# Foot air pump with gauge

**Who it is for**
- Households that top up car, motorcycle and bicycle tyres in the garage or at the roadside, and also fill balls and airbeds.
- They want a folding floor pump, worked with one foot, with its own gauge and hose.

**Business**
- 50,000 a year.
- Middle of the market: cost matters, but the pump must feel solid underfoot.

**Performance**
- Reaches 8 bar, for road bicycle tyres.
- Needs no more than 700 N on the pedal at 8 bar.
- Raises a 35-litre car tyre from 1.5 to 2.5 bar in at most 300 strokes.
- The whole air path holds 12 bar without leak or damage.
- A standing user can read the pressure to 0.2 bar.
- The pedal comes back up by itself, with its top no more than 260 mm above the floor.

**What it must fit**
- Schrader 8V1 valves (7.7 mm stem) and Presta valves (6 mm stem), without changing or resetting parts.
- Ball valves, and airbed openings of 6 to 9 mm. Whatever this needs stays with the pump.
- A tyre valve 0.5 m away.

**Storage and handling**
- Folds flat and locks without tools, within 340 x 150 x 90 mm, hose aside.
- No more than 2.2 kg.

**Environment and life**
- Damp garages and car boots, road salt, -10 to +50 °C.
- Does not slide on a smooth, wet floor or scratch it.
- 50,000 strokes.

**Open**
- Layout, materials, processes and suppliers.

**Design reasoning**

**How much air, and how hard a push**

Raising 35 litres by 1 bar takes 35 litres of free air. In 300 strokes that is 117 cm³ delivered a stroke, and I want a margin for air left behind in the cylinders. I settle on 155 cm³ swept. For pressure I size at 9 bar, to have something over the 8 asked for.

One cylinder or two? I choose two, of drawn tube 41.3 mm outside and 37.06 mm in the bore. A single barrel of the same area needs a 52.4 mm bore and is about 15 mm taller. On a toe pin 31.5 mm above the floor, its end cap would nearly scrape. Two barrels cost a second set of parts, but they lie flat.

At 9 bar the thrust is 0.9 MPa x 2 x 1078 mm² = 1.94 kN, far more than a foot should give, so the linkage has to help. The arm turns on a hinge pin at one end of the base. The barrels rock on a toe pin at the other, and the rods meet the arm 105 mm from the hinge. As the arm flattens, the thrust line closes on the hinge: its lever falls from 105 mm at the top to 41 mm at the bottom. Air has to shrink to between a fifth and a tenth of its volume to reach 9 bar, so the full thrust acts only in about the last 12 mm, where the lever is 70 mm or less. That is 1.94 kN x 0.070 m = 136 N m. The foot stands about 0.22 m out, which makes 620 N. With spring and friction I estimate 680 N, or up to 735 N if the air keeps all its heat. At 8 bar it is about a tenth less.

The arm swings 48.5°, which gives 71.7 mm of stroke and puts the top of the pad 233 mm above the floor.

**Keeping the dead volume small**

The obvious place for the outlet valves is the manifold where the rods meet. But the rods are hollow, to carry the air there. Some 96 mm of 14.8 mm bore holds 16.6 cm³, against 77 cm³ swept in each barrel. With that added to the gap under the piston, the pump stops at about 4 bar if the air gives off its heat, and just short of 8 bar if it keeps it all. So each piston carries its own ball valve, and the rod lies downstream of it. Outlets in the bottom caps would avoid this too, but then two rocking caps need air lines of their own.

For intake, an O-ring floats in a wide groove in the piston. On the downstroke it lies against a whole flange and seals. On the upstroke it lags, and air passes under it through notches.

The legs land on TPU bumpers round the toe pin 2.3 mm before the pistons reach the caps. The dead volume is about 5%, and I expect 7% when pins and play give way under load. That still allows well over 8 bar.

**The load path**

The barrels push the toe pin away from the hinge, so the sides of the base are in tension. A folded steel channel would do this in one piece, but its floor alone, 300 x 112 x 2.28 mm, weighs 0.6 kg and breaks the mass limit. I use two upright plates of 2.28 mm S355, joined by three pins. Each plate takes 970 N. If the strip under its windows carried all of it, the stress would be 53 MPa at the spring pin's hole, where 8 mm of height remains.

The toe pin is another matter. Four lugs bend it between the plates with 32 N m, which is 380 MPa in 9.5 mm. Mild steel would yield, so the pins are bolt steel 23MnB4, hardened.

The legs are 3.04 mm S355, welded to a curved tread. They are weakest over the latch notch, where 12.4 mm of height remains: 350 N x 50 mm / 78 mm³ = 224 MPa, without counting the tread.

I put the pivot pin 15.5 mm above the rods, clear of the air passages. The price is bending: about 14 N m in each rod where its seal groove leaves 1 mm of wall. That is 79 MPa, plus 20 MPa of thrust, which S235 tube bears once; what the groove's notch does to it over 50,000 strokes has to be worked out.

**Bringing the pedal up, and holding it down**

A double torsion spring of 3 mm wire sits round the hinge pin, and the foot winds it tighter. At the bottom each coil gives 2.4 N m, about 1030 MPa with the curvature counted. At the top I estimate 2.3 N m from both coils against 0.7 N m of weight. Rubber rings on the guide caps stop the pistons.

For storage, a slider on each side moves a steel peg over a hook in the leg. The return spring then holds the peg in a shallow pocket. A leaf spring clicks the slider at both ends.

**One head for two valves**

A reversible insert is simpler, but the brief rules out changing parts. So the head has two ports, with rubber bores of 7 and 5 mm for the 7.7 and 6 mm stems. A cam lever squeezes the rubber 1.4 mm further to grip. A 4 mm ball in a 4.15 mm race is blown onto the idle port and shuts it. Two nozzles and a ball needle hang on a strap that the hose nut clamps.

The gauge rides on the manifold. Its scale of 0 to 11 bar runs over 270°, so 0.2 bar moves the pointer's tip 2 mm. Its works bear a quarter more than their scale without harm, 11 bar x 1.25 = 13.75 bar.

A heavy foot on a blocked head could make about 16 bar and overrun the gauge. So a small relief valve screws into the manifold's plug. I have it set to 12.5 bar, give or take 0.4: it stays shut at 12 bar and opens by 12.9, before the gauge suffers.

**Making 50,000 a year**

- Plates, legs and tread are stamped and powder coated. This asks for round corners, one thickness in each piece, and holes with play for the coat.
- Pins are cold headed, drilled and tapped. Barrels and rods are cut from stock tube and turned at the ends, then anodised and chromed.
- Manifold, caps, pistons and head are injection moulded, with draft and even walls. Their threads are cut afterwards. Two closing pieces, the manifold's plug, tapped for the relief valve, and the head's seat plate, are welded in by ultrasound.
- Feet, pad and grommet are moulded rubber.
- Screws, O-rings, balls, hose, rivet, needle, relief valve and the gauge works are bought.

**Putting it together**

Pistons, rods and guide caps come first, then the barrels on their bottom caps. Plug, relief valve and hose go on the manifold, then both cylinders and the gauge. The tread is welded to the legs and coated, and takes its pad. The return spring and hinge pin go into the arm, then the pump unit with the pivot, toe and spring pins. Spacers and bumpers follow, and the side plates, with feet and latches fitted, close the frame with six screws. The head goes on the hose last.

**Check against the brief**

- 8 bar: met by calculation, also with 7% dead volume: 1.07 / 0.07 = 15 bar absolute, even if the air gives off its heat.
- 700 N at 8 bar: not shown. I estimate 610 to 660 N, too near the limit while friction is a guess; to be tested.
- 300 strokes: met, about 270 at worst: 35 litres / (155 cm³ x 0.83), with 14% of each stroke lost to 7% dead volume and 3% to the piston ring's float.
- 12 bar: missed. The barrels bear it, with 15 MPa against 170 for 6063-T6, and the gauge's works bear 13.75 bar, though the scale ends at 11. The toe pin sees 380 x 12 / 9 = 507 MPa, so the pins must be hardened to class 8.8, 640 MPa. Caps, manifold and pivot pin are not worked out yet. And the head may weep from about 11 bar if all its tolerances fall the wrong way. The grommet needs more squeeze, which makes the lever harder to turn, and a longer one alone won't do. Round a Schrader stem it has about 2760 - 420 = 2340 mm³ of room, and the rubber already takes 2350. Before release I have to work out where more rubber can bulge, and the cam to suit; the model below doesn't have this yet. Whether the relief valve keeps a hard, fast stroke below 13.75 bar is to be tested.
- Reading to 0.2 bar: the marks stand half a bar apart, so this means judging between them; to be tested with users.
- Pedal return: to be tested. Height: met, 233 mm.
- Both valves without changes: the ports fit; the ball's switching is to be tested.
- Balls and airbeds: a needle and a cone from 5 to 10 mm fit, and have their places on the strap; whether the head's ball also switches for them is to be tested.
- Reach of 0.5 m: met, with about 0.7 m of hose, if the hinge end, where it leaves, faces the wheel.
- Folded size: met, 300 x 128 x about 80 mm, latched.
- Mass: met, 1.97 kg, or about 2.0 kg with the whole hose.
- Floor grip, scratches, salt, temperature and 50,000 strokes: to be tested.
- Solid feel underfoot: to be tried by users.
- Cost: not costed.

Some weak spots stay open. A slider forced by foot against a hook that is not down will break, at an estimated 440 N; its 2 mm walls must be thicker. The detent may leave the last millimetre to the thumb, so the leaf's nose needs reshaping. The gauge's bezel holds only by a shallow bead, which must be higher than its 0.5 mm.

design.py (build123d, millimetres) builds the pieces and their assembly, and ends with product, the parts list, where each made piece names the folder of its shop programs. Its other words: bodies: what moves as one, the first standing still; joins: how the copies of a body hold; joints: a tree, each at 0 in the pose drawn; stops: copies that meet at the end of a range; loops: pins that close a linkage; followers: pushed along until they touch; springs: their two ends; cables: drawn only; order: each copy with the way it comes from, and how far; show: about six seconds of the product at work; bends: pressed aside as the other moves; yearly: how many are made in a year; spec: the ratings, loads, sizes and flows of such a product. Part 1 of 2:

FILE: design.py
"""Twin-cylinder foot pump, 9 bar, with gauge, hose, twin valve head and adaptors."""
from math import acos, asin, atan2, cos, degrees, dist, radians, sqrt, tan

from build123d import *

BAR, DRAFT = 9, 1
UP = (Align.CENTER, Align.CENTER, Align.MIN)
DOWN = (Align.CENTER, Align.CENTER, Align.MAX)

# Linkage, as (x, z) with the pedal up: a stroke of 72, 155 cm3 from both barrels
HINGE, SPRING_PIN, TOE, PIVOT = (22, 24), (63, 17.5), (265.5, 31.5), (69, 118)
SWING = 48.5
PIVOT_UP = 15.5  # the pivot pin passes above the rods, clear of the air
REACH = sqrt(dist(TOE, PIVOT) ** 2 - PIVOT_UP**2)
TILT = degrees(atan2(PIVOT[1] - TOE[1], TOE[0] - PIVOT[0]) - atan2(PIVOT_UP, REACH))

# Base; a corner is (x, y) or (x, y, radius)
BASE_L, SHEET, PLATE_Y, SOLE = 300, 2.28, 56, 4
FOOT_H, FOOT_W, FOOT_BOW, FOOT_END, TAB_BARB, HINGE_FOOT, TOE_FOOT = 11, 7.5, 2.5, 6, 0.9, 64, 72


def tab(start, length):
    """Corners of the barbed tab that a foot is pushed on."""
    left, right, top = start + FOOT_END, start + length - FOOT_END, FOOT_H + 0.2
    return [(left, top, 1.2), (left - TAB_BARB, SOLE, 1.2), (right + TAB_BARB, SOLE, 1.2), (right, top, 1.2)]


PLATE = [*tab(0, HINGE_FOOT), (68, FOOT_H + 0.2, 10), (78, 14, 10), (214, 14, 20), (226, FOOT_H + 0.2, 10), *tab(BASE_L - TOE_FOOT, TOE_FOOT),
         (258.5, 76.5, 55), (50, 61.5, 10), (28, 47.5, 35), (18.5, 30, 10), (7, 16, 8)]
WINDOWS = [[(38, 26.5, 6), (104.5, 26.5, 4), (104.5, 46.5, 5), (44, 43.5, 6)],
           [(119, 26.5, 4), (170.5, 26.5, 4), (170.5, 46.5, 5), (119, 46.5, 4)],
           [(185, 26, 4), (250, 26, 4), (243, 42, 5), (185, 45.5, 4)]]
PIN_D, PIN_HOLE, PIVOT_D, PIVOT_HOLE, SCREW_D, SCREW_L = 9.5, 9.8, 8.5, 8.8, 5, 10
STUB_D, STUB_L, STUB_HOLE = 7, 2, 7.3  # the cross pins' ends stand in the side plates and take the shear
TAP_DRILL, TAP_DEEP, DRILL_DEEP, PIN_CHAMFER = 4.2, 11.5, 14, 0.3
EYE_R, END_PLAY = 8, 0.4

# Latch: the head of a cap screw slides into the leg's hook; one alone bears the 450 N of a pedal latched at 9 bar
LATCH, LATCH_TRAVEL = (221.5, 53.5), 13.5  # in the slider's middle, to leave room for the detent
SLIDER, SLIDER_WALL, SLIDER_HOLLOW, PEG = (42, 17.5, 5.5), 2, 3.3, (8.5, 5)
INSERT_D, INSERT_H, SHANK, SHANK_PLAY, LATCH_PLAY, LATCH_WASHER = 13, 2.4, 7.5, 0.4, 0.35, (15, 5.3, 1.2)  # steel on both faces of the plate and in its slot
LEAF_T, LEAF_W, LEAF_BEND, LEAF_FOOT, LEAF_HOLE = 0.38, 5.5, 1.6, (7, 10.4), 4.4
LEAF_SLOPES, LEAF_TIP, LEAF_TAIL, LEAF_FREE = (23, 37), 1, 2.6, 5  # a detent of 8 N open and 12 N shut

# Arm, drawn folded, from the hinge
LEG_T, LEG_Y, TREAD_W = 3.04, 49.2, 104.5  # the tread is flush with the legs, and its lip passes between the toe feet
CROWN = Pos(207.5, 1) * Rot(0, 0, -28)
CROWN_R, CROWN_TURN, TREAD_BACK, TREAD_FRONT = 47, 62, 38, 36.5
LIP_L, LIP_TURN, LIP_R, TREAD_CORNER = 15, 7, 10, 2
HOOK, HOOK_R, JAW_L, JAW_H = (185, LATCH[1] - HINGE[1]), 5, 6.5, 3.8
POCKET_H, POCKET_L, POCKET_SLOPE = 0.8, 2.5, 30  # the peg rests 1.1 behind the jaw's lip, and is free only while the pedal is pressed
LAND_R, LAND_TURN = 7.2, 20  # a shallow seat in the leg's slanted edge lands on the bumper
SPRING_EYE, SPRING_EYE_D = (29.5, 13.5), 3.5
PAD_W, PAD_T, PAD_BACK, PAD_FRONT, PAD_RIM, GROOVE_PITCH = 88, 4, 31, 32.5, 3, 6
KEY_AT, KEY_T, PAD_KEYS = 19, 2.8, [(-1, 0, 82), (1, -30, 9), (1, 30, 9)]  # a barbed rib behind the crown; two studs in front

# Return spring: two coils in parallel, wound tighter by the foot; 2.3 N m against 0.7 of weight with the pedal up, 4.8 against 1.5 down
WIRE, COIL_R, COIL_PITCH, COILS, WIRE_BEND = 3, 9, 3.2, 9, 6
SPRING_Y, SPRING_TIP, HOOK_TURN, HOOK_L, PRELOAD = LEG_Y - WIRE_BEND, LEG_Y + LEG_T + 0.8, 40, 7.5, 55

# Cylinders, along their axis from the toe pin; the tube threads are short, but 9 bar shears the cap's with only 2 MPa
CYL_Y, BARREL_D, BARREL_WALL, BARREL_AT, BARREL_L = 24.2, 41.275, 2.11, 18, 101  # drawn cylinder tube 1 5/8 x 0.083 inch
BORE = BARREL_D - 2 * BARREL_WALL
CORD, GLAND_W, GLAND_H, MOUTH, LEAD = 1.5, 2.15, 1.2, 0.2, 0.7  # an O-ring in each thread relief, squeezed 20%, seals and locks it
CAP_D, CAP_AT, LUG_IN = 44, 6.5, 16.5
CAP_THREAD, CAP_PLUG = 38, 10  # M38 x 1
GUIDE_D, GUIDE_L, GUIDE_WALL, GUIDE_SLEEVE = 47, 13.5, 3.2, 3.5
BUFFER = (32, 24, 6)  # a rubber ring on each guide cap ends the upstroke
BEAD_AT, BEAD_W, BEAD_H, INLETS, INLET_AT, INLET_D = 6, 2.65, 0.5, 4, 17, 3
ROD_D, ROD_WALL, ROD_L = 19.05, 2.11, 106
ROD_THREAD, ROD_PLUG, NOSE_L, ROD_FIT = 18, 13.5, 3.5, 0.1  # M18 x 1; 23 of the rod stand in the manifold and bear the offset's 15 N m
PISTON_D, PISTON_L, PISTON_THREAD, PISTON_PLUG, RIBS, RIB_AT = 36.5, 11, 16, 10, 8, 10.5  # M16 x 1
RING, RING_GROOVE, RING_ROOT, RING_PRESS = (32, 3), (3, 8), 30, 0.3  # greased; it floats clear of the root, and drags about 2 N
RING_FLOAT = RING_GROOVE[1] - RING_GROOVE[0] - RING[1] + RING_PRESS
BALL_D, VALVE_D, VALVE_BORE, BALL_LIFT, RETAINER_IN = 8, 4, 10, 2, 5
CATCH_AT, CATCH_W, CATCH_H = 2, 2, 0.35  # the groove that the retainer snaps into
VALVE_SPRING, VALVE_WIRE = 6, 0.5
PISTON_AT = BARREL_AT + BARREL_L - BUFFER[2] - PISTON_L
ROD_SHOULDER, ROD_SEAT = ROD_L - NOSE_L - ROD_PLUG, PISTON_AT + PISTON_L + ROD_L - REACH
ROD_TAP = ROD_SEAT - 1.8
BALL_AT = BALL_D / sqrt(2)
SPRING_AT = BALL_AT + sqrt((BALL_D / 2) ** 2 - (VALVE_SPRING / 2 - VALVE_WIRE) ** 2)
SPRING_L = PISTON_L + PISTON_PLUG - RETAINER_IN - SPRING_AT

# Manifold: x up from the rods' axes, z along them from the pivot
WALL, DECK, SOCKET_W, SOCKET_AT, SOCKET_MOUTH, SOCKET_END, SLEEVE_R = 2.5, 12.5, 25.4, -18, 9.5, 8.5, 7
CROSS_X, CROSS_Z, CROSS_D, CROSS_Y, PLUG_IN = 4, 13.5, 12.8, CYL_Y + SOCKET_W / 2, 3
RELIEF_HEAD, RELIEF_L, PLUG_TAP = (8, 8, 0.5), 6, 7  # an M5 relief valve in the plug opens at 12.5 bar; the gauge bears 13.75
SHEAR, SHEAR_L = 0.15, 1.2  # ultrasonic shear joints: a band that is so much too wide a side, and melts on its way in
NECK_W, NECK_AT, NECK_END, NECK_SEAM, NECK_TOP = 31, 8.5, 30, 20, 24.5
NECK_SCREWS, NECK_SINK = [(y, 19) for y in (-11.5, 11.5)], 3.1
PORT_D, PORT_END, PORT_SEAT = 8, 42, 9
HOSE_D, HOSE_BORE, HOSE_END = 8, 5, 16
OUTLET_X, OUTLET_AT, OUTLET_R, BARB_L, AIRWAY = -0.5, 25, 4, 12, 3

# Gauge: heights above the rods' axes
GAUGE_AT, BOWL_R, BOWL_AT, CASE_R, CASE_TOP, CASE_WALL = 66, 22, 6, 35, 29, 2
BEZEL_R, BEZEL_AT, BEZEL_TOP, SIGHT_R = 37.5, NECK_TOP + 0.3, 36.5, 29.5
SNAP_AT, SNAP_GAP = 27, 80  # the bead that holds the bezel, and its gap over the neck
DIAL_R, DIAL_T, DIAL_AT, SWEEP, TICKS, ZERO = 32.8, 0.61, 28, 270, 23, -45  # half a bar a tick, to 11 bar
LENS_TOP, LENS_T, POINTER_AT, POINTER_T, HUB, SPINDLE_D = 34, 2.2, 29.2, 1, (4.6, 1.8), 2
POINTER = [(24, -0.6, 0.5), (24, 0.6, 0.5), (-3, 1.4, 2), (-12, 4.5, 1), (-12, -4.5, 1), (-3, -1.4, 2)]
CASE_SCREWS = [(GAUGE_AT - z, y) for y, z in NECK_SCREWS]
WORKS_SCREW, WORKS_TAP, STEM_GLAND = 9, 5.5, 3

# Valve head: x toward the hose, y along the lever's pin, z back from the ports
HEAD_AT, HEAD_TURN = (395, 19), -8
HEAD_W, HEAD_T, HEAD_WALL, HEAD_PIN, PORT_X, RIVET_D, RIVET_H, BOSS_H = 31, 17, 2, 30.5, 6.5, 4, 2.4, 0.5
FINGER_GROOVES = (3.5, 7, 10.5)
SCHRADER, PRESTA = 7.7, 6  # valve stems: Schrader 8V1 and Presta
PORTS = [(PORT_X, SCHRADER), (-PORT_X, PRESTA)]
GROMMET_BORES = (7, 5)  # tight on the stems, since the squeezed rubber gives way into the idle port
SEAT_AT, SEAT_T, SEAT_LEDGE, CHAMBER_W, ROOF = 11, 2, 0.5, 8.4, 23.5
POCKET_D = 5.4  # takes a Presta valve's pin, nut and 5.2 cap thread
SEATS, SEAT_D, SHUTTLE_D, RACE_D, FEED_W, FEED_Y = (-1.8, 2.8), 2.4, 4, 4.15, 1.1, 1.2
TOWER_W, RISER_X, RISER = 6.2, 4.6, (1.6, 4.4)
SEATED = sqrt(SHUTTLE_D**2 - SEAT_D**2) / 2
SHUTTLE_TRAVEL = SEATS[1] - SEATS[0] - 2 * SEATED
CAM_SHUT, CAM_OPEN, LEVER_L, LEVER_SWING = 5.4, 4, 41, 90
SPIGOT_Z, SPIGOT_NECK, COLLAR_AT, SPIGOT_THREAD, SPIGOT_L = 20.5, 10, 18.5, 12, 9  # M12 x 1
NUT_D, NUT_L, NUT_RIBS = 18, 22, 16
NOZZLE, AIRBED_NOZZLE, NOZZLE_BORE = (8.5, 11, 19), (10, 15, 25), 2  # width and place of the shoulder, end of the stem
INNER = (HEAD_W - 2 * HEAD_WALL - 0.4, HEAD_T - 2 * HEAD_WALL - 0.4)
HOLDER_T, EYES, EYE_LEAN, EYE_H, EYE_D = 2, [(x, 15.5) for x in (43, 53.5, 64)], 20, 5, 5

# O-rings, as (bore, cord)
SEALS = {"Piston ring": RING, "Cap seal": (35.5, CORD), "Rod seal": (16.5, CORD), "Piston seal": (13.5, CORD), "Gauge seal": (5.3, CORD)}


def turn(point, angle):
    return Vector(point).rotate(Axis.Z, angle)


def outline(corners, plane=Plane.XY):
    """A face through corners (x, y) or (x, y, radius)."""
    with BuildSketch(plane) as face:
        Polygon(*[c[:2] for c in corners], align=None)
        for x, y, radius in (c for c in corners if len(c) == 3):
            fillet(face.vertices().sort_by_distance((x, y, 0))[0], radius)
    return face.sketch


def turned(corners):
    """A solid of revolution about z through corners (r, z)."""
    with BuildPart() as solid:
        revolve(outline(corners, Plane.XZ), Axis.Z)
    return solid.part


def waisted(d, half):
    """A hole along z that two tapered cores leave; d at its middle."""
    return turned([(0, -half), (d / 2 + half / 100, -half), (d / 2, 0), (d / 2 + half / 100, half), (0, half)])


def oblong(length, width, radius, x=0, y=0):
    return [(x + i * length / 2, y + j * width / 2, radius) for i, j in ((-1, -1), (1, -1), (1, 1), (-1, 1))]


def screw_end(d, shoulder, length, mouth=0):
    """Corners of an O-ring gland and a chamfered thread that rise from a shoulder."""
    root, end = (mouth or d + MOUTH) / 2 - GLAND_H, shoulder + length
    return [(root, shoulder), (root, shoulder + GLAND_W), (d / 2, shoulder + GLAND_W), (d / 2, end - LEAD), (d / 2 - LEAD, end)]


def screw_mouth(d, length, bore):
    """Corners of the thread and sealing mouth in a tube that take a screw end, from the inside out."""
    r, deep = (d + MOUTH) / 2, length + 1.5
    return [(bore / 2, deep), (d / 2, deep), (d / 2, GLAND_W + 0.35), (r, GLAND_W + 0.35), (r, 0.6), (r + 0.35, 0)]


def barbs(start):
    """Corners of a tail for hose of 5 bore."""
    r = HOSE_BORE / 2
    return [(r, start), *[c for z in (3, 7.5) for c in ((r, start + z), (r + 0.4, start + z + 0.2))], (r - 0.1, start + BARB_L)]


# ---------------------------------------------------------------- base
# The leaf's nose drops into a window with the latch open, and into the slot's end with it shut
LEAF_AT = -INSERT_H - LEAF_T / 2
FLANKS = [(LEAF_TIP - LATCH_PLAY + LEAF_T / 2 / cos(radians(slope))) / tan(radians(slope)) for slope in LEAF_SLOPES]
NOSE = Vector(LATCH_TRAVEL + SHANK / 2 - FLANKS[1], LEAF_TIP)
LEAF = [Vector(-LEAF_FOOT[0] / 2, LEAF_AT), Vector(NOSE.X - (LEAF_TIP - LEAF_AT) / tan(radians(LEAF_SLOPES[0])), LEAF_AT), NOSE, NOSE + turn((LEAF_TAIL, 0), -LEAF_SLOPES[1])]
LATCH_SLOTS = [oblong(SHANK + LATCH_TRAVEL, SHANK + SHANK_PLAY, 1.2, LATCH[0] - LATCH_TRAVEL / 2, LATCH[1]),
               oblong(4.5, LEAF_W + 2.5, 1.2, LATCH[0] + NOSE.X - FLANKS[0] + 4.5 / 2, LATCH[1])]


def make_side_plate():
    with BuildPart() as plate:  # flat also where it enters the feet
        extrude(outline(PLATE), SHEET, dir=(0, 0, 1))
        for opening in (*WINDOWS, *LATCH_SLOTS):
            extrude(outline(opening), SHEET, both=True, mode=Mode.SUBTRACT)
        with Locations(HINGE, SPRING_PIN, TOE):
            Hole(STUB_HOLE / 2)
    return plate.part


def foot(length):
    x, y = length / 2, FOOT_W / 2
    with BuildPart() as shoe:
        with BuildSketch() as plan:
            with BuildLine():
                Polyline((x, -y), (x, y), (-x, y), (-x, -y))
                ThreePointArc((-x, -y), (0, -y - FOOT_BOW), (x, -y))
            make_face()
            fillet(plan.vertices(), 1)
        extrude(amount=FOOT_H)
        chamfer(shoe.edges().group_by(Axis.Z)[-1], 0.5)
        extrude(outline([c[:2] for c in tab(-x, length)], Plane.XZ), SHEET / 2 - 0.1, both=True, mode=Mode.SUBTRACT)
    return shoe.part


def make_hinge_foot():
    return foot(HINGE_FOOT)


def make_toe_foot():
    return foot(TOE_FOOT)


def pin_end(d, shoulder, stub=0):
    """Corners of a pin's end, out to the axis."""
    r, end = (STUB_D if stub else d) / 2, shoulder + stub
    return [(d / 2, shoulder), (r, shoulder)] * bool(stub) + [(r, end - PIN_CHAMFER), (r - PIN_CHAMFER, end), (0, end)]


CROSS_END, PIVOT_END = pin_end(PIN_D, PLATE_Y, STUB_L), pin_end(PIVOT_D, LEG_Y + LEG_T + 0.1)


def tapped_pin(end):
    half, r = end[-1][1], TAP_DRILL / 2
    with BuildPart() as pin:
        add(turned([(x, -z) for x, z in end[::-1]] + end))
        with Locations(Pos(0, 0, half), Pos(0, 0, -half) * Rot(180, 0, 0)):
            add(turned([(0, -DRILL_DEEP - 0.6 * r), (r, -DRILL_DEEP), (r, 0), (0, 0)]), mode=Mode.SUBTRACT)
            Hole(SCREW_D / 2, TAP_DEEP)
    return pin.part


def make_cross_pin():
    return tapped_pin(CROSS_END)


def make_pivot_pin():  # passes through both legs; the screws are tight on its ends
    return tapped_pin(PIVOT_END)


def make_spacer():
    r, half = PIN_HOLE / 2, (PLATE_Y - LEG_Y - LEG_T - END_PLAY) / 2
    return turned([(r, -half), (EYE_R, -half), (EYE_R - 0.05, half, 0.3), (r, half)])


def make_bumper():  # 55 Shore D; the pedal lands on it, and the toe pin backs it
    r, half = PIN_D / 2 + 0.05, (PLATE_Y - 2 * CYL_Y - END_PLAY / 2) / 2
    return turned([(r, -half), (EYE_R + 0.04, -half), (EYE_R - 0.04, half, 0.3), (r, half)])


def make_slider():
    length, width, high = SLIDER
    with BuildPart() as slider:
        with BuildSketch():
            SlotOverall(length, width)
        extrude(amount=-high, taper=3)
        fillet(slider.edges().group_by(Axis.Z)[0], 1.2)
        with BuildSketch(Plane.XY.offset(-high)):  # thumb dish
            SlotOverall(length - 4.5, width - 4.5)
        extrude(amount=0.4, taper=3, mode=Mode.SUBTRACT)
        with BuildSketch():  # hollow back, with a way for the leaf
            SlotOverall(length - 2 * SLIDER_WALL, width - 2 * SLIDER_WALL)
            Rectangle(INSERT_D + 2 * SLIDER_WALL, width, mode=Mode.SUBTRACT)
            with Locations((LEAF_FOOT[0] / 2, 0)):
                Rectangle(INSERT_D / 2, LEAF_W + 1, align=(Align.MIN, Align.CENTER))
        extrude(amount=-SLIDER_HOLLOW, taper=DRAFT, mode=Mode.SUBTRACT)
        Hole(INSERT_D / 2, INSERT_H + LEAF_T)
    return slider.part


def make_latch_insert():  # its knurled head is set hot in the slider and clamps the leaf
    with BuildPart() as insert:
        Cylinder(INSERT_D / 2 + 0.04, INSERT_H, align=DOWN)
        with BuildSketch():
            RectangleRounded(SHANK, SHANK, 1.5)
        extrude(amount=SHEET + LATCH_PLAY)
        Hole(SCREW_D / 2)
    return insert.part


def leaf_plan(tip):
    x, y, half = LEAF_FOOT[0] / 2, LEAF_FOOT[1] / 2, LEAF_W / 2
    upper = [(tip, half, 0.8), (x, half, 0.8), (x, y, 0.8), (-x, y, 0.8)]
    return [(u, -v, r) for u, v, r in upper[::-1]] + upper


def make_latch_spring():
    with BuildPart() as leaf:
        with BuildSketch(Plane.XZ):
            with BuildLine():
                FilletPolyline(*LEAF, radius=LEAF_BEND + LEAF_T / 2)
            trace(line_width=LEAF_T)
        extrude(amount=LEAF_FOOT[1], both=True)
        extrude(outline(leaf_plan(LEAF[-1].X + LEAF_T / 4)), SLIDER[2], both=True, mode=Mode.INTERSECT)
        Hole(LEAF_HOLE / 2)
    return leaf.part


# ---------------------------------------------------------------- arm
def flank(along, above=0):
    """A point over the tread's underside, so far in front of (+) or behind (-) its crown."""
    return tuple(turn((along, CROWN_R + above), CROWN_TURN / (-2 if along > 0 else 2)))[:2]


def crown(above=0):
    return (0, (CROWN_R + above) / cos(radians(CROWN_TURN / 2)), CROWN_R + above)


def lip(above=0):
    """The bend and the tip of the tread's lip."""
    tip = Vector(flank(TREAD_FRONT)) + turn((LIP_L, above), LIP_TURN - CROWN_TURN / 2)
    return [(*flank(TREAD_FRONT - above * tan(radians(LIP_TURN / 2)), above), LIP_R + SHEET - above), (tip.X, tip.Y)]


LEG_TOP = [(*tuple((CROWN * Pos(c[:2])).position)[:2], *c[2:]) for c in [(*flank(-195), 38), crown(), lip()[0], (*lip()[1], 1.6)]]
HEEL = sum(TOE) - sum(HINGE) + LAND_R * sqrt(2)  # x + y of the slanted edge
LAND_TIP = EYE_R / cos(radians(LAND_TURN))
LAND = [(*tuple(Vector(TOE) - Vector(HINGE) + turn((out, way * (LAND_TIP - LAND_R) / tan(radians(LAND_TURN))), 45))[:2], radius)
        for out, way, radius in ((LAND_R, -1, 1.6), (LAND_TIP, 0, EYE_R), (LAND_R, 1, 1.6))]
JAW = [(-HOOK_R, HOOK_R, 4.9), (-HOOK_R, -HOOK_R - POCKET_H, 4.9), (POCKET_L, -HOOK_R - POCKET_H, 4.4),
       (JAW_L, (JAW_L - POCKET_L) * tan(radians(POCKET_SLOPE)) - HOOK_R - POCKET_H, 1.6), (JAW_L, -HOOK_R - POCKET_H - JAW_H, 1.6)]
LEG = [(-11.5, -2, 9), *LEG_TOP, (266, -18, 1.6), (254.5, -0.5, 3), (254.5, HEEL - 254.5, 8), *LAND, (HEEL - HOOK[1] - HOOK_R, HOOK[1] + HOOK_R, 40),
       *[(HOOK[0] + x, HOOK[1] + y, radius) for x, y, radius in JAW], (36, 12.5, 25), (2, -16, 9)]
LEG_HOLES = [((0, 0), PIN_HOLE), (tuple(turn(Vector(PIVOT) - Vector(HINGE), -SWING))[:2], PIVOT_HOLE), (SPRING_EYE, SPRING_EYE_D)]


def make_leg():
    with BuildPart() as leg:
        extrude(outline(LEG), LEG_T, dir=(0, 0, 1))
        for centre, d in LEG_HOLES:
            with Locations(centre):
                Hole(d / 2)
    return leg.part


def on_tread(run):
    """The place on the tread's underside so far along it from the middle of the crown; y points out."""
    angle = max(-CROWN_TURN / 2, min(CROWN_TURN / 2, degrees(run / CROWN_R)))
    return Rot(0, 0, -angle) * Pos(run - radians(angle) * CROWN_R, CROWN_R)


CROWN_RUN = radians(CROWN_TURN / 2) * CROWN_R
KEYS = [(on_tread(end * (CROWN_RUN + KEY_AT)) * Pos(0, 0, z), length) for end, z, length in PAD_KEYS]


def key_slot(length, x=0, y=0):
    return oblong(KEY_T + 0.2, length + 2, 1.2, x, y)

def make_tread():
    with BuildPart() as tread:
        extrude(outline([flank(-TREAD_BACK), crown(), *lip(), *lip(SHEET)[::-1], crown(SHEET), flank(-TREAD_BACK, SHEET)]), TREAD_W / 2, both=True)
        fillet([e for e in tread.edges() if abs(e.length - SHEET) < 0.01], TREAD_CORNER)
        for key, length in KEYS:
            extrude(outline(key_slot(length), Plane(key * Rot(90, 0, 0))), SHEET + 1, both=True, mode=Mode.SUBTRACT)
    return tread.part

def make_pad():
    x = KEY_T / 2
    barbed = [(-x, 1), (-x, -SHEET), (-x - 0.8, -SHEET), (-0.7, -SHEET - 2.5), (0.7, -SHEET - 2.5), (x + 0.8, -SHEET), (x, -SHEET), (x, 1)]
    top = SHEET + PAD_T
    with BuildPart() as pad:
        section = [flank(-PAD_BACK, SHEET), crown(SHEET), flank(PAD_FRONT, SHEET), flank(PAD_FRONT, top), crown(top), flank(-PAD_BACK, top)]
        extrude(outline(section), PAD_W / 2, both=True)
        fillet([e for e in pad.edges() if abs(e.length - PAD_T) < 0.01], PAD_RIM)
        for key, length in KEYS:
            extrude(outline(barbed, Plane(key * Pos(0, SHEET))), length / 2, both=True)
        for k in range(1, int((2 * CROWN_RUN + PAD_BACK + PAD_FRONT) / GROOVE_PITCH)):
            place = on_tread(CROWN_RUN + PAD_FRONT - k * GROOVE_PITCH) * Pos(0, top)
            extrude(outline([(-0.6, -1), (0.6, -1), (1.6, 0.5), (-1.6, 0.5)], Plane(place)), PAD_W / 2 - PAD_RIM, both=True, mode=Mode.SUBTRACT)
    return pad.part


# The spring's outer legs hook into the arm; its bridge bears on the spring pin
EYE_UP, PIN_FROM_HINGE, HOOK_BEND = turn(SPRING_EYE, SWING), Vector(SPRING_PIN) - Vector(HINGE), (PIN_D + WIRE) / 2
COIL_START = degrees(atan2(EYE_UP.Y, EYE_UP.X) + acos(COIL_R / EYE_UP.length))
COIL_END = 270 + degrees(atan2(PIN_FROM_HINGE.Y, PIN_FROM_HINGE.X) + asin((COIL_R + HOOK_BEND) / PIN_FROM_HINGE.length))
WRAP = 360 * COILS + COIL_END - COIL_START
ARM_LEG, BASE_LEG = sqrt(EYE_UP.length**2 - COIL_R**2), sqrt(PIN_FROM_HINGE.length**2 - (COIL_R + HOOK_BEND) ** 2)
BRIDGE_Y = SPRING_Y - WRAP / 360 * COIL_PITCH
BRIDGE = PIN_FROM_HINGE + turn((-HOOK_BEND, HOOK_L), COIL_END - HOOK_TURN)


def make_return_spring():
    outer, inner = Vector(0, 0, -SPRING_Y), Vector(0, 0, -BRIDGE_Y)
    coil = Pos(outer) * Rot(0, 0, COIL_START) * Edge.make_helix(COIL_PITCH, SPRING_Y - BRIDGE_Y, COIL_R)
    with BuildPart() as spring:
        with BuildLine() as path:
            arm = FilletPolyline(EYE_UP + (0, 0, -SPRING_TIP), EYE_UP + outer, turn((COIL_R, -3), COIL_START) + outer, radius=WIRE_BEND)
            base = Line(turn((COIL_R, 3), COIL_END) + inner, turn((COIL_R, BASE_LEG), COIL_END) + inner)
            Spline(arm @ 1, coil @ 0, tangents=(arm % 1, coil % 0))
            add(coil)
            Spline(coil @ 1, base @ 0, tangents=(coil % 1, base % 0))
            hook = TangentArc(base @ 1, PIN_FROM_HINGE + turn((-HOOK_BEND, 0), COIL_END - HOOK_TURN) + inner, tangent=base % 1)
            FilletPolyline(hook @ 1, BRIDGE + inner, BRIDGE, radius=WIRE_BEND)
            mirror(about=Plane.XY)
        with BuildSketch(Plane(arm @ 0)):
            Circle(WIRE / 2)
        sweep(path=path.wire())
    return spring.part


# ---------------------------------------------------------------- cylinders
# Air comes in by the guide caps and passes the piston rings; it leaves by a ball valve in each piston and up the hollow rods
def make_barrel():
    r, groove = BARREL_D / 2, BARREL_L - BEAD_AT
    return turned([*screw_mouth(CAP_THREAD, CAP_PLUG, BORE), (r, 0), (r, groove - BEAD_W), (r - BEAD_H, groove - BEAD_W), (r - BEAD_H, groove), (r, groove),
                   (r, BARREL_L - 1), (r - BEAD_H, BARREL_L), (BORE / 2 + LEAD, BARREL_L), (BORE / 2, BARREL_L - 3 * LEAD)])


def make_bottom_cap():
    r, top = CAP_D / 2, BARREL_AT + CAP_PLUG
    floor, out = top - 3.5, CYL_Y - END_PLAY / 2
    with BuildPart() as cap:
        add(turned([(17.8, CAP_AT), (r - 0.2, CAP_AT, 0.8), (r, BARREL_AT), *screw_end(CAP_THREAD, BARREL_AT, CAP_PLUG), (0, top),
                    (0, floor), (15.3, floor, 1), (15.5, BARREL_AT - 2), (17.6, BARREL_AT - 4)]))
        add(turned([(10.6, CAP_AT + 2), (12.2, CAP_AT + 2), (12.5, floor), (10.3, floor)]))  # ring rib
        for side in (-1, 1):
            flat = [(side * (r - 1.8), CAP_AT), (side * r, CAP_AT), (side * r, BARREL_AT), (side * (r - 0.6), BARREL_AT)]
            extrude(outline(flat, Plane.XZ), r, both=True, mode=Mode.SUBTRACT)  # spanner flat
        with BuildPart(mode=Mode.PRIVATE) as lug:
            root = BARREL_AT - 1
            extrude(outline([(0.1 - EYE_R, -EYE_R, 7.9), (EYE_R - 0.1, -EYE_R, 7.9), (EYE_R + 0.3, root), (-EYE_R - 0.3, root)], Plane.XZ), out, both=True)
            section = [(LUG_IN + 0.4, -EYE_R), (out - 0.2, -EYE_R), (out, CAP_AT - 1.5), (r - 2, CAP_AT + 3), (r - 2, root), (LUG_IN, root)]
            extrude(outline(section, Plane.YZ), r, both=True, mode=Mode.INTERSECT)
        with PolarLocations(0, 2):
            add(lug.part)
        add(Rot(-90, 0, 0) * waisted(PIN_D, CYL_Y + 1), mode=Mode.SUBTRACT)
    return cap.part


def make_guide_cap():
    r, rod, rim = BARREL_D / 2 + 0.1, ROD_D / 2 + 0.15, GUIDE_WALL - GUIDE_L
    with BuildPart() as cap:
        add(turned([(rod, -GUIDE_SLEEVE), (rod + 2.6, -GUIDE_SLEEVE), (rod + 2.7, 0, 0.5), (r, 0, 0.8), (r + 0.08, -BEAD_AT + 0.15), (r - BEAD_H, -BEAD_AT - 0.5),
                    (r + 0.1, -BEAD_AT - BEAD_W), (r + 0.2, rim), (GUIDE_D / 2 + 0.1, rim), (GUIDE_D / 2 - 0.15, GUIDE_WALL, 1.2), (rod + 0.1, GUIDE_WALL)]))
        with PolarLocations(INLET_AT, INLETS, 180 / INLETS):
            Hole(INLET_D / 2)
    return cap.part


def make_buffer():
    return tube_of(*BUFFER)


def make_rod():
    bore = ROD_D - 2 * ROD_WALL
    return turned([*screw_mouth(PISTON_THREAD, PISTON_PLUG, bore), (ROD_D / 2, 0), (ROD_D / 2, ROD_SHOULDER), *screw_end(ROD_THREAD, ROD_SHOULDER, ROD_PLUG, ROD_D + ROD_FIT),
                   (ROD_THREAD / 2 - LEAD, ROD_L), (bore / 2, ROD_L)])


def make_piston():
    r, bore, (front, back), top = PISTON_D / 2, VALVE_BORE / 2, RING_GROOVE, PISTON_L + PISTON_PLUG
    with BuildPart() as piston:
        add(turned([(VALVE_D / 2, 0), (r, 0, 0.5), (r, front), (RING_ROOT / 2, front), (RING_ROOT / 2, back), (r, back), (r, PISTON_L),
                    (12.4, PISTON_L), (12.2, 3, 0.6), (9.2, 3, 0.6), (9, PISTON_L), *screw_end(PISTON_THREAD, PISTON_L, PISTON_PLUG),
                    (bore, top), (bore, top - RETAINER_IN), (bore - 0.2, bore - 0.2), (VALVE_D / 2, VALVE_D / 2)]))
        with Locations((0, 0, top - CATCH_AT)):
            Cylinder(bore + CATCH_H, CATCH_W, align=DOWN, mode=Mode.SUBTRACT)
        with BuildSketch(Plane.XY.offset(front)):
            with PolarLocations(RIB_AT, RIBS):
                Rectangle(5, 2.2)
        extrude(amount=PISTON_L - front, taper=DRAFT)
        # Pressed, the ring seals on the bore and the whole rear flange; on the upstroke it lags, and air passes under it to these notches
        with PolarLocations(RING_ROOT / 2 - 0.3, INLETS, 180 / INLETS):
            Box(5, 4, front, align=(Align.MIN, Align.CENTER, Align.MIN), mode=Mode.SUBTRACT)
    return piston.part


def make_retainer():
    r, ledge = VALVE_BORE / 2 - 0.02, -CATCH_AT - 0.2
    barb = [(r, ledge - 1.4), (r + CATCH_H, ledge - 0.3), (r + CATCH_H, ledge), (r, ledge)]
    return turned([(1.5, -RETAINER_IN - 2), (2.3, -RETAINER_IN - 2), (2.4, -RETAINER_IN), (r - 0.3, -RETAINER_IN), *barb, (r, 0),
                   (r + 1.6, 0), (r + 1.6, 1.5), (3.2, 1.5), (3, 2 - RETAINER_IN, 0.5), (1.6, 2 - RETAINER_IN)])


def make_manifold(machined=True):
    half, tube = CROSS_Y, 2 * (DECK - CROSS_X) + 0.4
    deck = Plane((DECK, 0, 0), x_dir=(0, 1, 0), z_dir=(1, 0, 0))
    with BuildPart() as manifold:
        for y, z, wide, long, deep, axis in [*[(y, (SOCKET_AT + SOCKET_END) / 2, SOCKET_W, SOCKET_END - SOCKET_AT, 2 * DECK, Axis.Z) for y in (-CYL_Y, CYL_Y)],
                                             (0, CROSS_Z, 2 * CROSS_Y, tube, tube - 0.4, Axis.Y)]:
            with BuildPart() as trough:  # two rod sockets and the cross tube
                with BuildSketch(deck):
                    with Locations((y, z)):
                        Rectangle(wide, long)
                extrude(amount=-deep, taper=DRAFT)
                fillet(trough.edges().group_by(Axis.X)[0].filter_by(axis), deep / 2 - 0.3)
        with BuildSketch(deck):
            with Locations((0, (SOCKET_AT + CROSS_Z) / 2)):
                Rectangle(2 * half, CROSS_Z - SOCKET_AT)
            with Locations((0, NECK_END / 2)):
                Rectangle(NECK_W, NECK_END)
        extrude(amount=-WALL, taper=DRAFT)
        with Locations((PIVOT_UP, 0, 0)):  # pivot sleeve
            Cylinder(SLEEVE_R, 2 * (LEG_Y - END_PLAY), rotation=(90, 0, 0))
            Box(PIVOT_UP - DECK, 2 * half, 2 * SLEEVE_R, align=(Align.MAX, Align.CENTER, Align.CENTER))
        with BuildPart():  # neck, with two screw bosses
            with BuildSketch(deck):
                with Locations((0, (NECK_END + SLEEVE_R - 0.5) / 2)):
                    Rectangle(NECK_W, NECK_END - SLEEVE_R + 0.5)
            extrude(amount=NECK_SEAM - DECK, taper=DRAFT)
            with BuildSketch(deck.offset(NECK_SEAM - DECK)):
                with Locations((0, (NECK_END + SLEEVE_R - 0.5) / 2)):
                    Rectangle(NECK_W - 4, NECK_END - SLEEVE_R - 3.5)
            extrude(amount=DECK - NECK_SEAM, taper=DRAFT, mode=Mode.SUBTRACT)
            with BuildSketch(deck):
                with Locations(*NECK_SCREWS):
                    Circle(3.2)
            extrude(amount=NECK_SEAM - DECK, taper=DRAFT)
        with Locations((DECK, 0, 0)):
            add(turned([(0, NECK_AT - 1), (6.9, NECK_AT - 1), (6.4, PORT_END), (0, PORT_END)]))
        with Locations((OUTLET_X, 0, 0)):
            add(turned([(0, CROSS_Z), (3.3, CROSS_Z), (OUTLET_R, CROSS_Z + 4), (OUTLET_R - 0.1, OUTLET_AT), *barbs(OUTLET_AT), (0, OUTLET_AT + BARB_L)]))
        for core in manifold_cores().values():
            add(core, mode=Mode.SUBTRACT)
        if machined:
            with Locations(Pos(PIVOT_UP, 0) * Rot(90, 0, 0)):
                Hole(PIVOT_HOLE / 2)
            with Locations((0, -CYL_Y, SOCKET_AT), (0, CYL_Y, SOCKET_AT)):
                Cylinder(ROD_THREAD / 2, ROD_TAP - SOCKET_AT, align=UP, mode=Mode.SUBTRACT)
        with Locations(deck.offset(NECK_SEAM - DECK)):
            with Locations(*NECK_SCREWS):
                Hole(1.2, NECK_SEAM - DECK + 1.2)
    return manifold.part


def manifold_cores():
    """The bores of the manifold, by the way that each opens."""
    mouth, minor, tip, r = (ROD_D + ROD_FIT) / 2, (ROD_THREAD - 1) / 2, OUTLET_AT + BARB_L, CROSS_D / 2
    socket = turned([(0, SOCKET_AT - 1), (mouth + 0.6, SOCKET_AT - 1), (mouth, SOCKET_AT + 1), (mouth, SOCKET_AT + SOCKET_MOUTH), (minor, SOCKET_AT + SOCKET_MOUTH),
                     (minor - 0.12, ROD_SEAT), (0, ROD_SEAT)])
    socket += Pos(CROSS_X, 0) * turned([(0, ROD_SEAT), (2.5, ROD_SEAT), (2.4, CROSS_Z - 4), (0, CROSS_Z - 4)])  # through the floor that the rod stands on
    cross = turned([(0, WALL - CROSS_Y), (r - 0.95, WALL - CROSS_Y), (r - 0.3, CROSS_Y - PLUG_IN), (r, CROSS_Y - PLUG_IN), (r, CROSS_Y + 1), (0, CROSS_Y + 1)])
    port = turned([(0, NECK_AT - 1), (3.2, NECK_AT - 1), (3.5, PORT_END - PORT_SEAT), (PORT_D / 2, PORT_END - PORT_SEAT),
                   (PORT_D / 2, PORT_END - 1), (PORT_D / 2 + 0.4, PORT_END), (0, PORT_END)])
    outlet = turned([(0, CROSS_Z + 1), (AIRWAY / 2 - 0.3, CROSS_Z + 1), (AIRWAY / 2, tip), (0, tip)])
    socket += [Pos(8.2, y) * turned([(0, SOCKET_AT - 1), (1.3, SOCKET_AT - 1), (1.05, ROD_SEAT + 1), (0, ROD_SEAT + 1)]) for y in (-9.4, 9.4)]  # corners cored out
    return {"near": Pos(0, -CYL_Y) * socket, "far": Pos(0, CYL_Y) * socket, "cross": Pos(CROSS_X, 0, CROSS_Z) * Rot(-90, 0, 0) * cross,
            "port": Pos(DECK, 0) * port, "outlet": Pos(OUTLET_X, 0) * outlet, "pivot": Pos(PIVOT_UP, 0) * Rot(90, 0, 0) * waisted(PIVOT_HOLE - 1.4, LEG_Y)}


def make_plug():  # a boss inside gives the relief valve its thread
    r, bore = CROSS_D / 2, SCREW_D / 2
    return turned([(bore, -PLUG_TAP), (bore + 2.3, -PLUG_TAP), (bore + 2.4, -PLUG_IN), (r - 0.05, -PLUG_IN, 0.2),
                   (r - 0.05, -SHEAR_L - 0.2), (r + SHEAR, -SHEAR_L), (r + SHEAR, 0), (bore, 0)])


# ---------------------------------------------------------------- gauge
def make_gauge_case():
    end, lid, skirt, inside = GAUGE_AT - NECK_AT, NECK_TOP - CASE_WALL, DECK + 0.3, NECK_W + 0.6
    with BuildPart() as case:
        with BuildSketch(Plane.XY.offset(NECK_TOP)):  # neck: a channel that straddles the manifold's
            RectangleRounded(end, inside + 2 * WALL, 1, align=(Align.MIN, Align.CENTER))
        extrude(amount=skirt - NECK_TOP, taper=DRAFT)
        for long, top in ((end - CASE_WALL, lid), (end + 1, NECK_SEAM)):
            with BuildSketch(Plane.XY.offset(skirt)):
                Rectangle(long, inside, align=(Align.MIN, Align.CENTER))
            extrude(amount=top - skirt, taper=DRAFT, mode=Mode.SUBTRACT)
        with Locations(*[(*s, NECK_SEAM) for s in CASE_SCREWS]):
            Cylinder(4.8, lid - NECK_SEAM, align=UP)
        with Locations(*[(*s, NECK_TOP) for s in CASE_SCREWS]):
            CounterBoreHole(1.6, 3, NECK_SINK)
        add(turned([(0, BOWL_AT), (BOWL_R, BOWL_AT, 3), (CASE_R, NECK_TOP), (CASE_R, SNAP_AT), (CASE_R - 0.15, CASE_TOP), (0, CASE_TOP)]))
        bead = [(CASE_R - 0.2, SNAP_AT - 0.7), (CASE_R + 0.5, SNAP_AT), (CASE_R + 0.5, SNAP_AT + 0.3), (CASE_R - 0.2, CASE_TOP)]
        revolve(outline(bead, Plane.XZ.rotated((0, 0, SNAP_GAP / 2))), Axis.Z, 360 - SNAP_GAP)
        add(case_room(), mode=Mode.SUBTRACT)
        window = oblong(18, 14.4, 1, BOWL_R + 7)  # for the manifold's port
        extrude(outline(window, Plane.XY.offset(BOWL_AT)), NECK_SEAM - BOWL_AT, taper=DRAFT, mode=Mode.SUBTRACT)
        with Locations((0, -WORKS_SCREW), (0, WORKS_SCREW)):
            Hole(1.7)
    return case.part


def case_room():
    r, floor, ledge = CASE_R - CASE_WALL, BOWL_AT + CASE_WALL, DIAL_AT - 0.3  # the ledge takes a push on the lens
    return turned([(0, floor), (BOWL_R - 1, floor, 1), (r - 1.3, NECK_TOP - 1), (r - 1.2, ledge), (r - 0.02, ledge), (r, CASE_TOP), (0, CASE_TOP)])


def make_bezel():
    r = CASE_R + 0.1
    return turned([(r + 0.5, BEZEL_AT), (BEZEL_R, BEZEL_AT), (BEZEL_R - 0.2, BEZEL_TOP - 4.5, 2), (SIGHT_R + 3.5, BEZEL_TOP, 2),
                   (SIGHT_R + 0.4, BEZEL_TOP, 0.5), (SIGHT_R, LENS_TOP), (DIAL_R - 1.2, LENS_TOP),
                   (r - 0.2, CASE_TOP + 0.4), (r + 0.55, SNAP_AT + 0.5), (r + 0.55, SNAP_AT + 0.15), (r, SNAP_AT - 0.4)])  # the lip strips over a ramp of 45 degrees


def make_lens():
    foot_at = DIAL_AT + DIAL_T
    return turned([(0, LENS_TOP - LENS_T), (DIAL_R - 2, LENS_TOP - LENS_T, 0.8), (DIAL_R - LENS_T, foot_at), (DIAL_R, foot_at),
                   (DIAL_R - 0.1, LENS_TOP - 1.4), (DIAL_R - 1.5, LENS_TOP), (0, LENS_TOP)])


TICK_MARKS = [(ZERO - k * SWEEP / (TICKS - 1), 20, 23 if k % 2 else 26) for k in range(TICKS)]
DIAL_HOLES = [((0, 0), 3), ((0, -WORKS_SCREW), 2.2), ((0, WORKS_SCREW), 2.2)]  # two studs of the works key it


def make_dial():
    with BuildPart() as dial:
        Cylinder(DIAL_R, DIAL_T, align=UP)
        for centre, d in DIAL_HOLES:
            with Locations(centre):
                Hole(d / 2)
        for angle, inner, outer in TICK_MARKS:
            with Locations(Rot(0, 0, angle) * Pos((inner + outer) / 2, 0, DIAL_T)):
                Box(outer - inner, 0.45, 0.3, align=DOWN, mode=Mode.SUBTRACT)
    return dial.part


def make_pointer():
    with BuildPart() as pointer:
        extrude(outline(POINTER), POINTER_T, dir=(0, 0, 1))
        Cylinder(HUB[0] / 2, HUB[1], align=UP)
        Hole(SPINDLE_D / 2)
    return pointer.part


def make_gauge_works():  # socket, Bourdon tube and movement
    floor, gland = BOWL_AT + CASE_WALL, GAUGE_AT - PORT_END + STEM_GLAND
    r, root = PORT_D / 2 - 0.1, PORT_D / 2 - GLAND_H
    with BuildPart() as works:
        with Locations((0, 0, floor)):
            Box(10, 2 * WORKS_SCREW + 6, 7, align=UP)
            Box(10, 10, 9, align=(Align.MIN, Align.CENTER, Align.MIN))
            Cylinder(5, DIAL_AT - floor, align=UP)
            with Locations((0, -WORKS_SCREW), (0, WORKS_SCREW)):
                Cylinder(2.5, DIAL_AT - floor, align=UP)
                Cylinder(1, DIAL_AT + DIAL_T - floor, align=UP)
                Cylinder(1.5, WORKS_TAP, align=UP, mode=Mode.SUBTRACT)
        with Locations((13, 0, DECK)):
            Box(5, 5, 11, align=UP)
        revolve(outline(oblong(2, 6, 0.9, 14.2, DECK + 7.5), Plane.XZ), Axis.Z, 260)
        with Locations(Pos(0, 0, DECK) * Rot(0, 90, 0)):
            add(turned([(0, 9), (r, 9), (r, gland), (root, gland), (root, gland + GLAND_W), (r, gland + GLAND_W),
                        (r, gland + 4, 0.4), (1, gland + 4), (1, 17), (0, 17)]))
        with Locations((0, 0, DIAL_AT)):
            Hole(1.25, 8)
    return works.part


def make_gauge_spindle():
    knurl = SPINDLE_D / 2 + 0.025
    return turned([(0, -9), (1.2, -9), (1.2, 0), (knurl, 0), (knurl, HUB[1]), (0, HUB[1])])

# ---------------------------------------------------------------- valve head
# The lever's cam drives the core against the grommet, which closes on the stem.
# The ball is a piston in its race, each end of which has a throttle of its own: an open port drains its end to 0.4 of the
# pump's pressure, the other keeps 0.9, and that lifts the ball off either seat and blows it onto the idle port's
def head_room():
    with BuildPart() as room:
        with BuildSketch(Plane.XY.offset(HEAD_WALL)):
            SlotOverall(INNER[0] + 0.1, INNER[1] + 0.1)
        extrude(amount=40, taper=-0.5)
        for x, y, z in [(1, SPIGOT_NECK / 2 + 0.15, SEAT_AT + 1), (-1, INNER[1] / 2 + 0.15, HEAD_PIN - CAM_OPEN)]:  # slots for the spigot and the lever
            extrude(outline([(-y, z), (y, z), (y + (42 - z) / 100, 42), (-y - (42 - z) / 100, 42)], Plane.YZ), HEAD_W / 2 + 1, dir=(x, 0, 0))
    return room.part

def make_head_shell():
    x = HEAD_W / 2 + 1
    with BuildPart() as shell:
        with BuildSketch(Plane.XY.offset(0.8)):
            SlotOverall(HEAD_W, HEAD_T)
        extrude(amount=HEAD_PIN + 7)
        fillet(shell.edges().group_by(Axis.Z)[0], 1)
        with Locations((-PORT_X, 0), (PORT_X, 0)):  # a round rim at each port
            Cylinder(7.3, HEAD_WALL, align=UP)
        plan = [(-x, 0), (x, 0), (x, 24), (5, HEAD_PIN + 6.3, 6), (-5, HEAD_PIN + 6.3, 6), (-x, 24)]
        extrude(outline(plan, Plane.XZ), HEAD_T, both=True, taper=0.6, mode=Mode.INTERSECT)
        for side in (-90, 90):
            with Locations(Pos(0, 0, HEAD_PIN) * Rot(side, 0, 0)):
                add(turned([(0, 0), (5.5, 0), (5.5, HEAD_T / 2), (4.8, HEAD_T / 2 + BOSS_H), (0, HEAD_T / 2 + BOSS_H)]))
                Hole(RIVET_D / 2 + 0.05)
        with Locations(*[(0, y, z) for y in (-HEAD_T / 2, HEAD_T / 2) for z in FINGER_GROOVES]):
            Box(12, 1.4, 1.8, mode=Mode.SUBTRACT)
        add(head_room(), mode=Mode.SUBTRACT)
        for x, stem in PORTS:
            with Locations((x, 0)):
                Hole(stem / 2 + 1, HEAD_WALL + 1)
    return shell.part


def make_grommet():  # 55 Shore A, at its free length: the cam squeezes it
    length = SEAT_AT - HEAD_WALL + CAM_SHUT - CAM_OPEN + 0.2
    with BuildPart() as grommet:
        with BuildSketch():
            SlotOverall(*INNER)
        extrude(amount=length)
        chamfer(grommet.edges().group_by(Axis.Z)[-1], 1.5)  # room to bulge
        for (x, _), bore in zip(PORTS, GROMMET_BORES):
            with Locations((x, 0)):
                add(turned([(0, 0), (bore / 2 + 0.6, 0), (bore / 2, 1), (bore / 2, 6), (3.9, 7.5), (3.9, length), (0, length)]), mode=Mode.SUBTRACT)
    return grommet.part


def chamber(more, z):
    """The plan of the room round the tower, so much wider a side."""
    half, left = CHAMBER_W / 2 + more, SEATS[0] + 0.05 - more
    return outline([(left, -half, 0.8 + more), (PORT_X + half, -half, half - 0.1), (PORT_X + half, half, half - 0.1), (left, half, 0.8 + more)], Plane.XY.offset(z))


def make_seat_plate():
    axis, top, left = SPIGOT_Z - SEAT_AT, ROOF - SEAT_AT - 0.1, SEATS[0] + 0.1
    with BuildPart() as plate:
        extrude(chamber(SEAT_LEDGE + SHEAR, 0), SHEAR_L)
        extrude(chamber(SEAT_LEDGE - 0.05, 0), SEAT_T)
        with BuildSketch(Plane.XY.offset(top)):  # the tower holds the race and the Schrader port's seat
            with Locations(((left + PORT_X) / 2, 0)):
                Rectangle(PORT_X - left, TOWER_W)
        extrude(amount=SEAT_T - top, taper=-DRAFT)
        for start, end in ((left - 1, left + FEED_W), (SEATS[1] - FEED_W, SEATS[1])):  # throttles of 2.2 mm2
            with Locations((start, FEED_Y, axis)):
                Box(end - start, TOWER_W, top - axis, align=Align.MIN, mode=Mode.SUBTRACT)
        add(tower_airways(), mode=Mode.SUBTRACT)
        with Locations((PORT_X, 0)):  # opens a Schrader valve
            Cone(0.85, 1, 4.5, align=DOWN)
    return plate.part


def along_race(d, start, end, z=SPIGOT_Z):
    return Pos(start, 0, z) * Rot(0, 90, 0) * turned([(0, 0), (d / 2, 0), (d / 2, end - start), (0, end - start)])


def tower_airways():
    """The riser, and what opens toward the Presta port: race, seat and a hole that cores the tower out."""
    axis, start = SPIGOT_Z - SEAT_AT, -PORT_X
    riser = extrude(outline(oblong(*RISER, 0.5, RISER_X)), axis + SEAT_D / 2 + 0.1, taper=0.5)
    return riser, along_race(RACE_D, start, SEATS[1], axis) + along_race(SEAT_D, start, RISER_X, axis), along_race(3.2, start, SEATS[1], SEAT_T + 2.3)


def head_airways():
    """The rooms that open toward the ports, and the bore from the hose with the Presta port's seat in line."""
    tip, right = COLLAR_AT + SPIGOT_L + BARB_L, PORT_X + CHAMBER_W / 2
    with BuildPart() as rooms:
        extrude(chamber(SEAT_LEDGE, SEAT_AT), SEAT_T)
        extrude(chamber(0, ROOF), SEAT_AT + SEAT_T - ROOF, taper=-DRAFT)
        with BuildSketch(Plane.XY.offset(ROOF - 0.7)):
            with Locations((-PORT_X, 0)):
                Circle(POCKET_D / 2)
        extrude(amount=SEAT_AT - ROOF + 0.7, taper=-DRAFT)
    bore = Pos(0, 0, SPIGOT_Z) * Rot(0, 90, 0) * turned([(0, right - 1), (AIRWAY / 2 - 0.26, right - 1), (AIRWAY / 2, tip), (0, tip)])
    return rooms.part, bore + along_race(SEAT_D, -PORT_X, right)


def make_head_core():
    face, back, end = SEAT_AT, HEAD_PIN - CAM_SHUT, COLLAR_AT + SPIGOT_L
    r = SPIGOT_THREAD / 2
    with BuildPart() as core:
        with BuildSketch(Plane.XY.offset(face)):
            SlotOverall(*INNER)
        extrude(amount=back - face, taper=-0.5)
        neck = [(PORT_X, face + 5), (COLLAR_AT, face + 5), (COLLAR_AT, back - 0.2), (PORT_X, back - 0.2)]
        extrude(outline(neck, Plane.XZ), SPIGOT_NECK / 2, both=True, taper=0.6)
        with Locations(Pos(0, 0, SPIGOT_Z) * Rot(0, 90, 0)):
            add(turned([(0, COLLAR_AT - 1.5), (r + 1, COLLAR_AT - 1.5), (r + 1, COLLAR_AT), (r, COLLAR_AT), (r, end - LEAD), (r - LEAD, end),
                        *barbs(end), (0, end + BARB_L)]))
        add(head_airways(), mode=Mode.SUBTRACT)
    return core.part


LEVER_WINDOW, LEVER_POCKET = oblong(5, 21, 2.45, 0, 23), oblong(5, 14, 2.45, 0, 11)  # the pocket cores the root out from behind


def make_lever():
    cam, half = INNER[1] / 2, 8.2
    edge = [(-CAM_OPEN, -CAM_SHUT, 3), (CAM_OPEN, -CAM_SHUT, 0.6), (CAM_OPEN, 4, 2), (3.4, 12, 20), (4, 26, 40), (8.5, LEVER_L, 1.2),
            (5.5, LEVER_L + 1, 1.2), (0, 25.5, 43), (-CAM_OPEN, 4, 10)]
    face = [(-cam, -6), (cam, -6), (cam, 13), (half, 25, 20), (half - 1, LEVER_L + 1, 7), (1 - half, LEVER_L + 1, 7), (-half, 25, 20), (-cam, 13)]
    with BuildPart() as lever:
        extrude(outline(edge, Plane.XZ), half, both=True, taper=0.6)
        extrude(outline(face, Plane.YZ), HEAD_W / 2, both=True, mode=Mode.INTERSECT)
        extrude(outline(LEVER_WINDOW, Plane.YZ), HEAD_W / 2, both=True, mode=Mode.SUBTRACT)
        extrude(outline(LEVER_POCKET, Plane.YZ.offset(1)), HEAD_W / 2, dir=(-1, 0, 0), mode=Mode.SUBTRACT)
        Cylinder(RIVET_D / 2 + 0.1, HEAD_T, rotation=(90, 0, 0), mode=Mode.SUBTRACT)
    return lever.part


def make_hose_nut():
    r, thread = NUT_D / 2 - 0.7, SPIGOT_L
    with BuildPart() as nut:
        add(turned([(SPIGOT_THREAD / 2, 0), (r, 0), (r - 0.3, 14, 6), (6.3, NUT_L, 0.6), (HOSE_D / 2 - 0.15, NUT_L), (HOSE_D / 2, 13.5),  # pinches the hose on the barb
                    (SPIGOT_THREAD / 2 - 0.5, thread + 2), (SPIGOT_THREAD / 2 - 0.5, thread), (SPIGOT_THREAD / 2, thread)]))
        with PolarLocations(r - 0.3, NUT_RIBS):
            add(turned([(0, 0), (1, 0), (0.7, 13.5, 0.5), (0, 13.5)]))
    return nut.part


EYE_PLACES = [Pos(eye) * Rot(0, 0, EYE_LEAN) * Rot(90, 0, 0) for eye in EYES]
EYE_RING = [(EYE_D / 2 - r, EYE_H / 2 - z) for r, z in ((0, 2.5), (0.2, 1.5), (0.2, 0))]  # snaps into a nozzle's groove, or grips the needle


def eye_bore(length=EYE_H + 1):
    return turned([(0, EYE_H / 2 - length), (EYE_D / 2, EYE_H / 2 - length), *EYE_RING, (0, EYE_H / 2)])


def make_holder():
    r, h = EYE_D / 2, EYE_H / 2
    with BuildPart() as holder:
        with BuildSketch():
            with BuildLine():
                FilletPolyline((5, 4), (20, 21), (36, 16), radius=14)
                Polyline((36, 16), EYES[0], EYES[-1])
            trace(line_width=1.6)
            Circle(NUT_D / 2 - 0.2)
            Circle(SPIGOT_THREAD / 2 + 0.15, mode=Mode.SUBTRACT)
        extrude(amount=HOLDER_T / 2, both=True)
        with Locations(*EYE_PLACES):
            add(turned([(0, -h), (r, -h), (r + 1.3, 0.4 - h), (r + 1.3, h - 0.4), (r, h), (0, h)]))
            add(eye_bore(), mode=Mode.SUBTRACT)
    return holder.part


def adaptor(wide, shoulder, end):
    """A cone on a stem that has the size of a Schrader 8V1 valve."""
    r, h, stem = EYE_D / 2, EYE_H / 2, SCHRADER / 2
    return turned([(NOZZLE_BORE / 2, -h - 1.5), (r - 0.3, -h - 1.5), (r, -h), *EYE_RING, (r, h),
                   (wide / 2, shoulder), (stem + 0.05, shoulder + 1), (stem - 0.05, end, 0.4), (2.5, end)])


def make_nozzle():
    return adaptor(*NOZZLE)


def make_airbed_nozzle():
    return adaptor(*AIRBED_NOZZLE)


# ---------------------------------------------------------------- standard parts
def tube_of(outer, bore, length):
    return turned([(bore / 2, 0), (outer / 2, 0), (outer / 2, length), (bore / 2, length)])
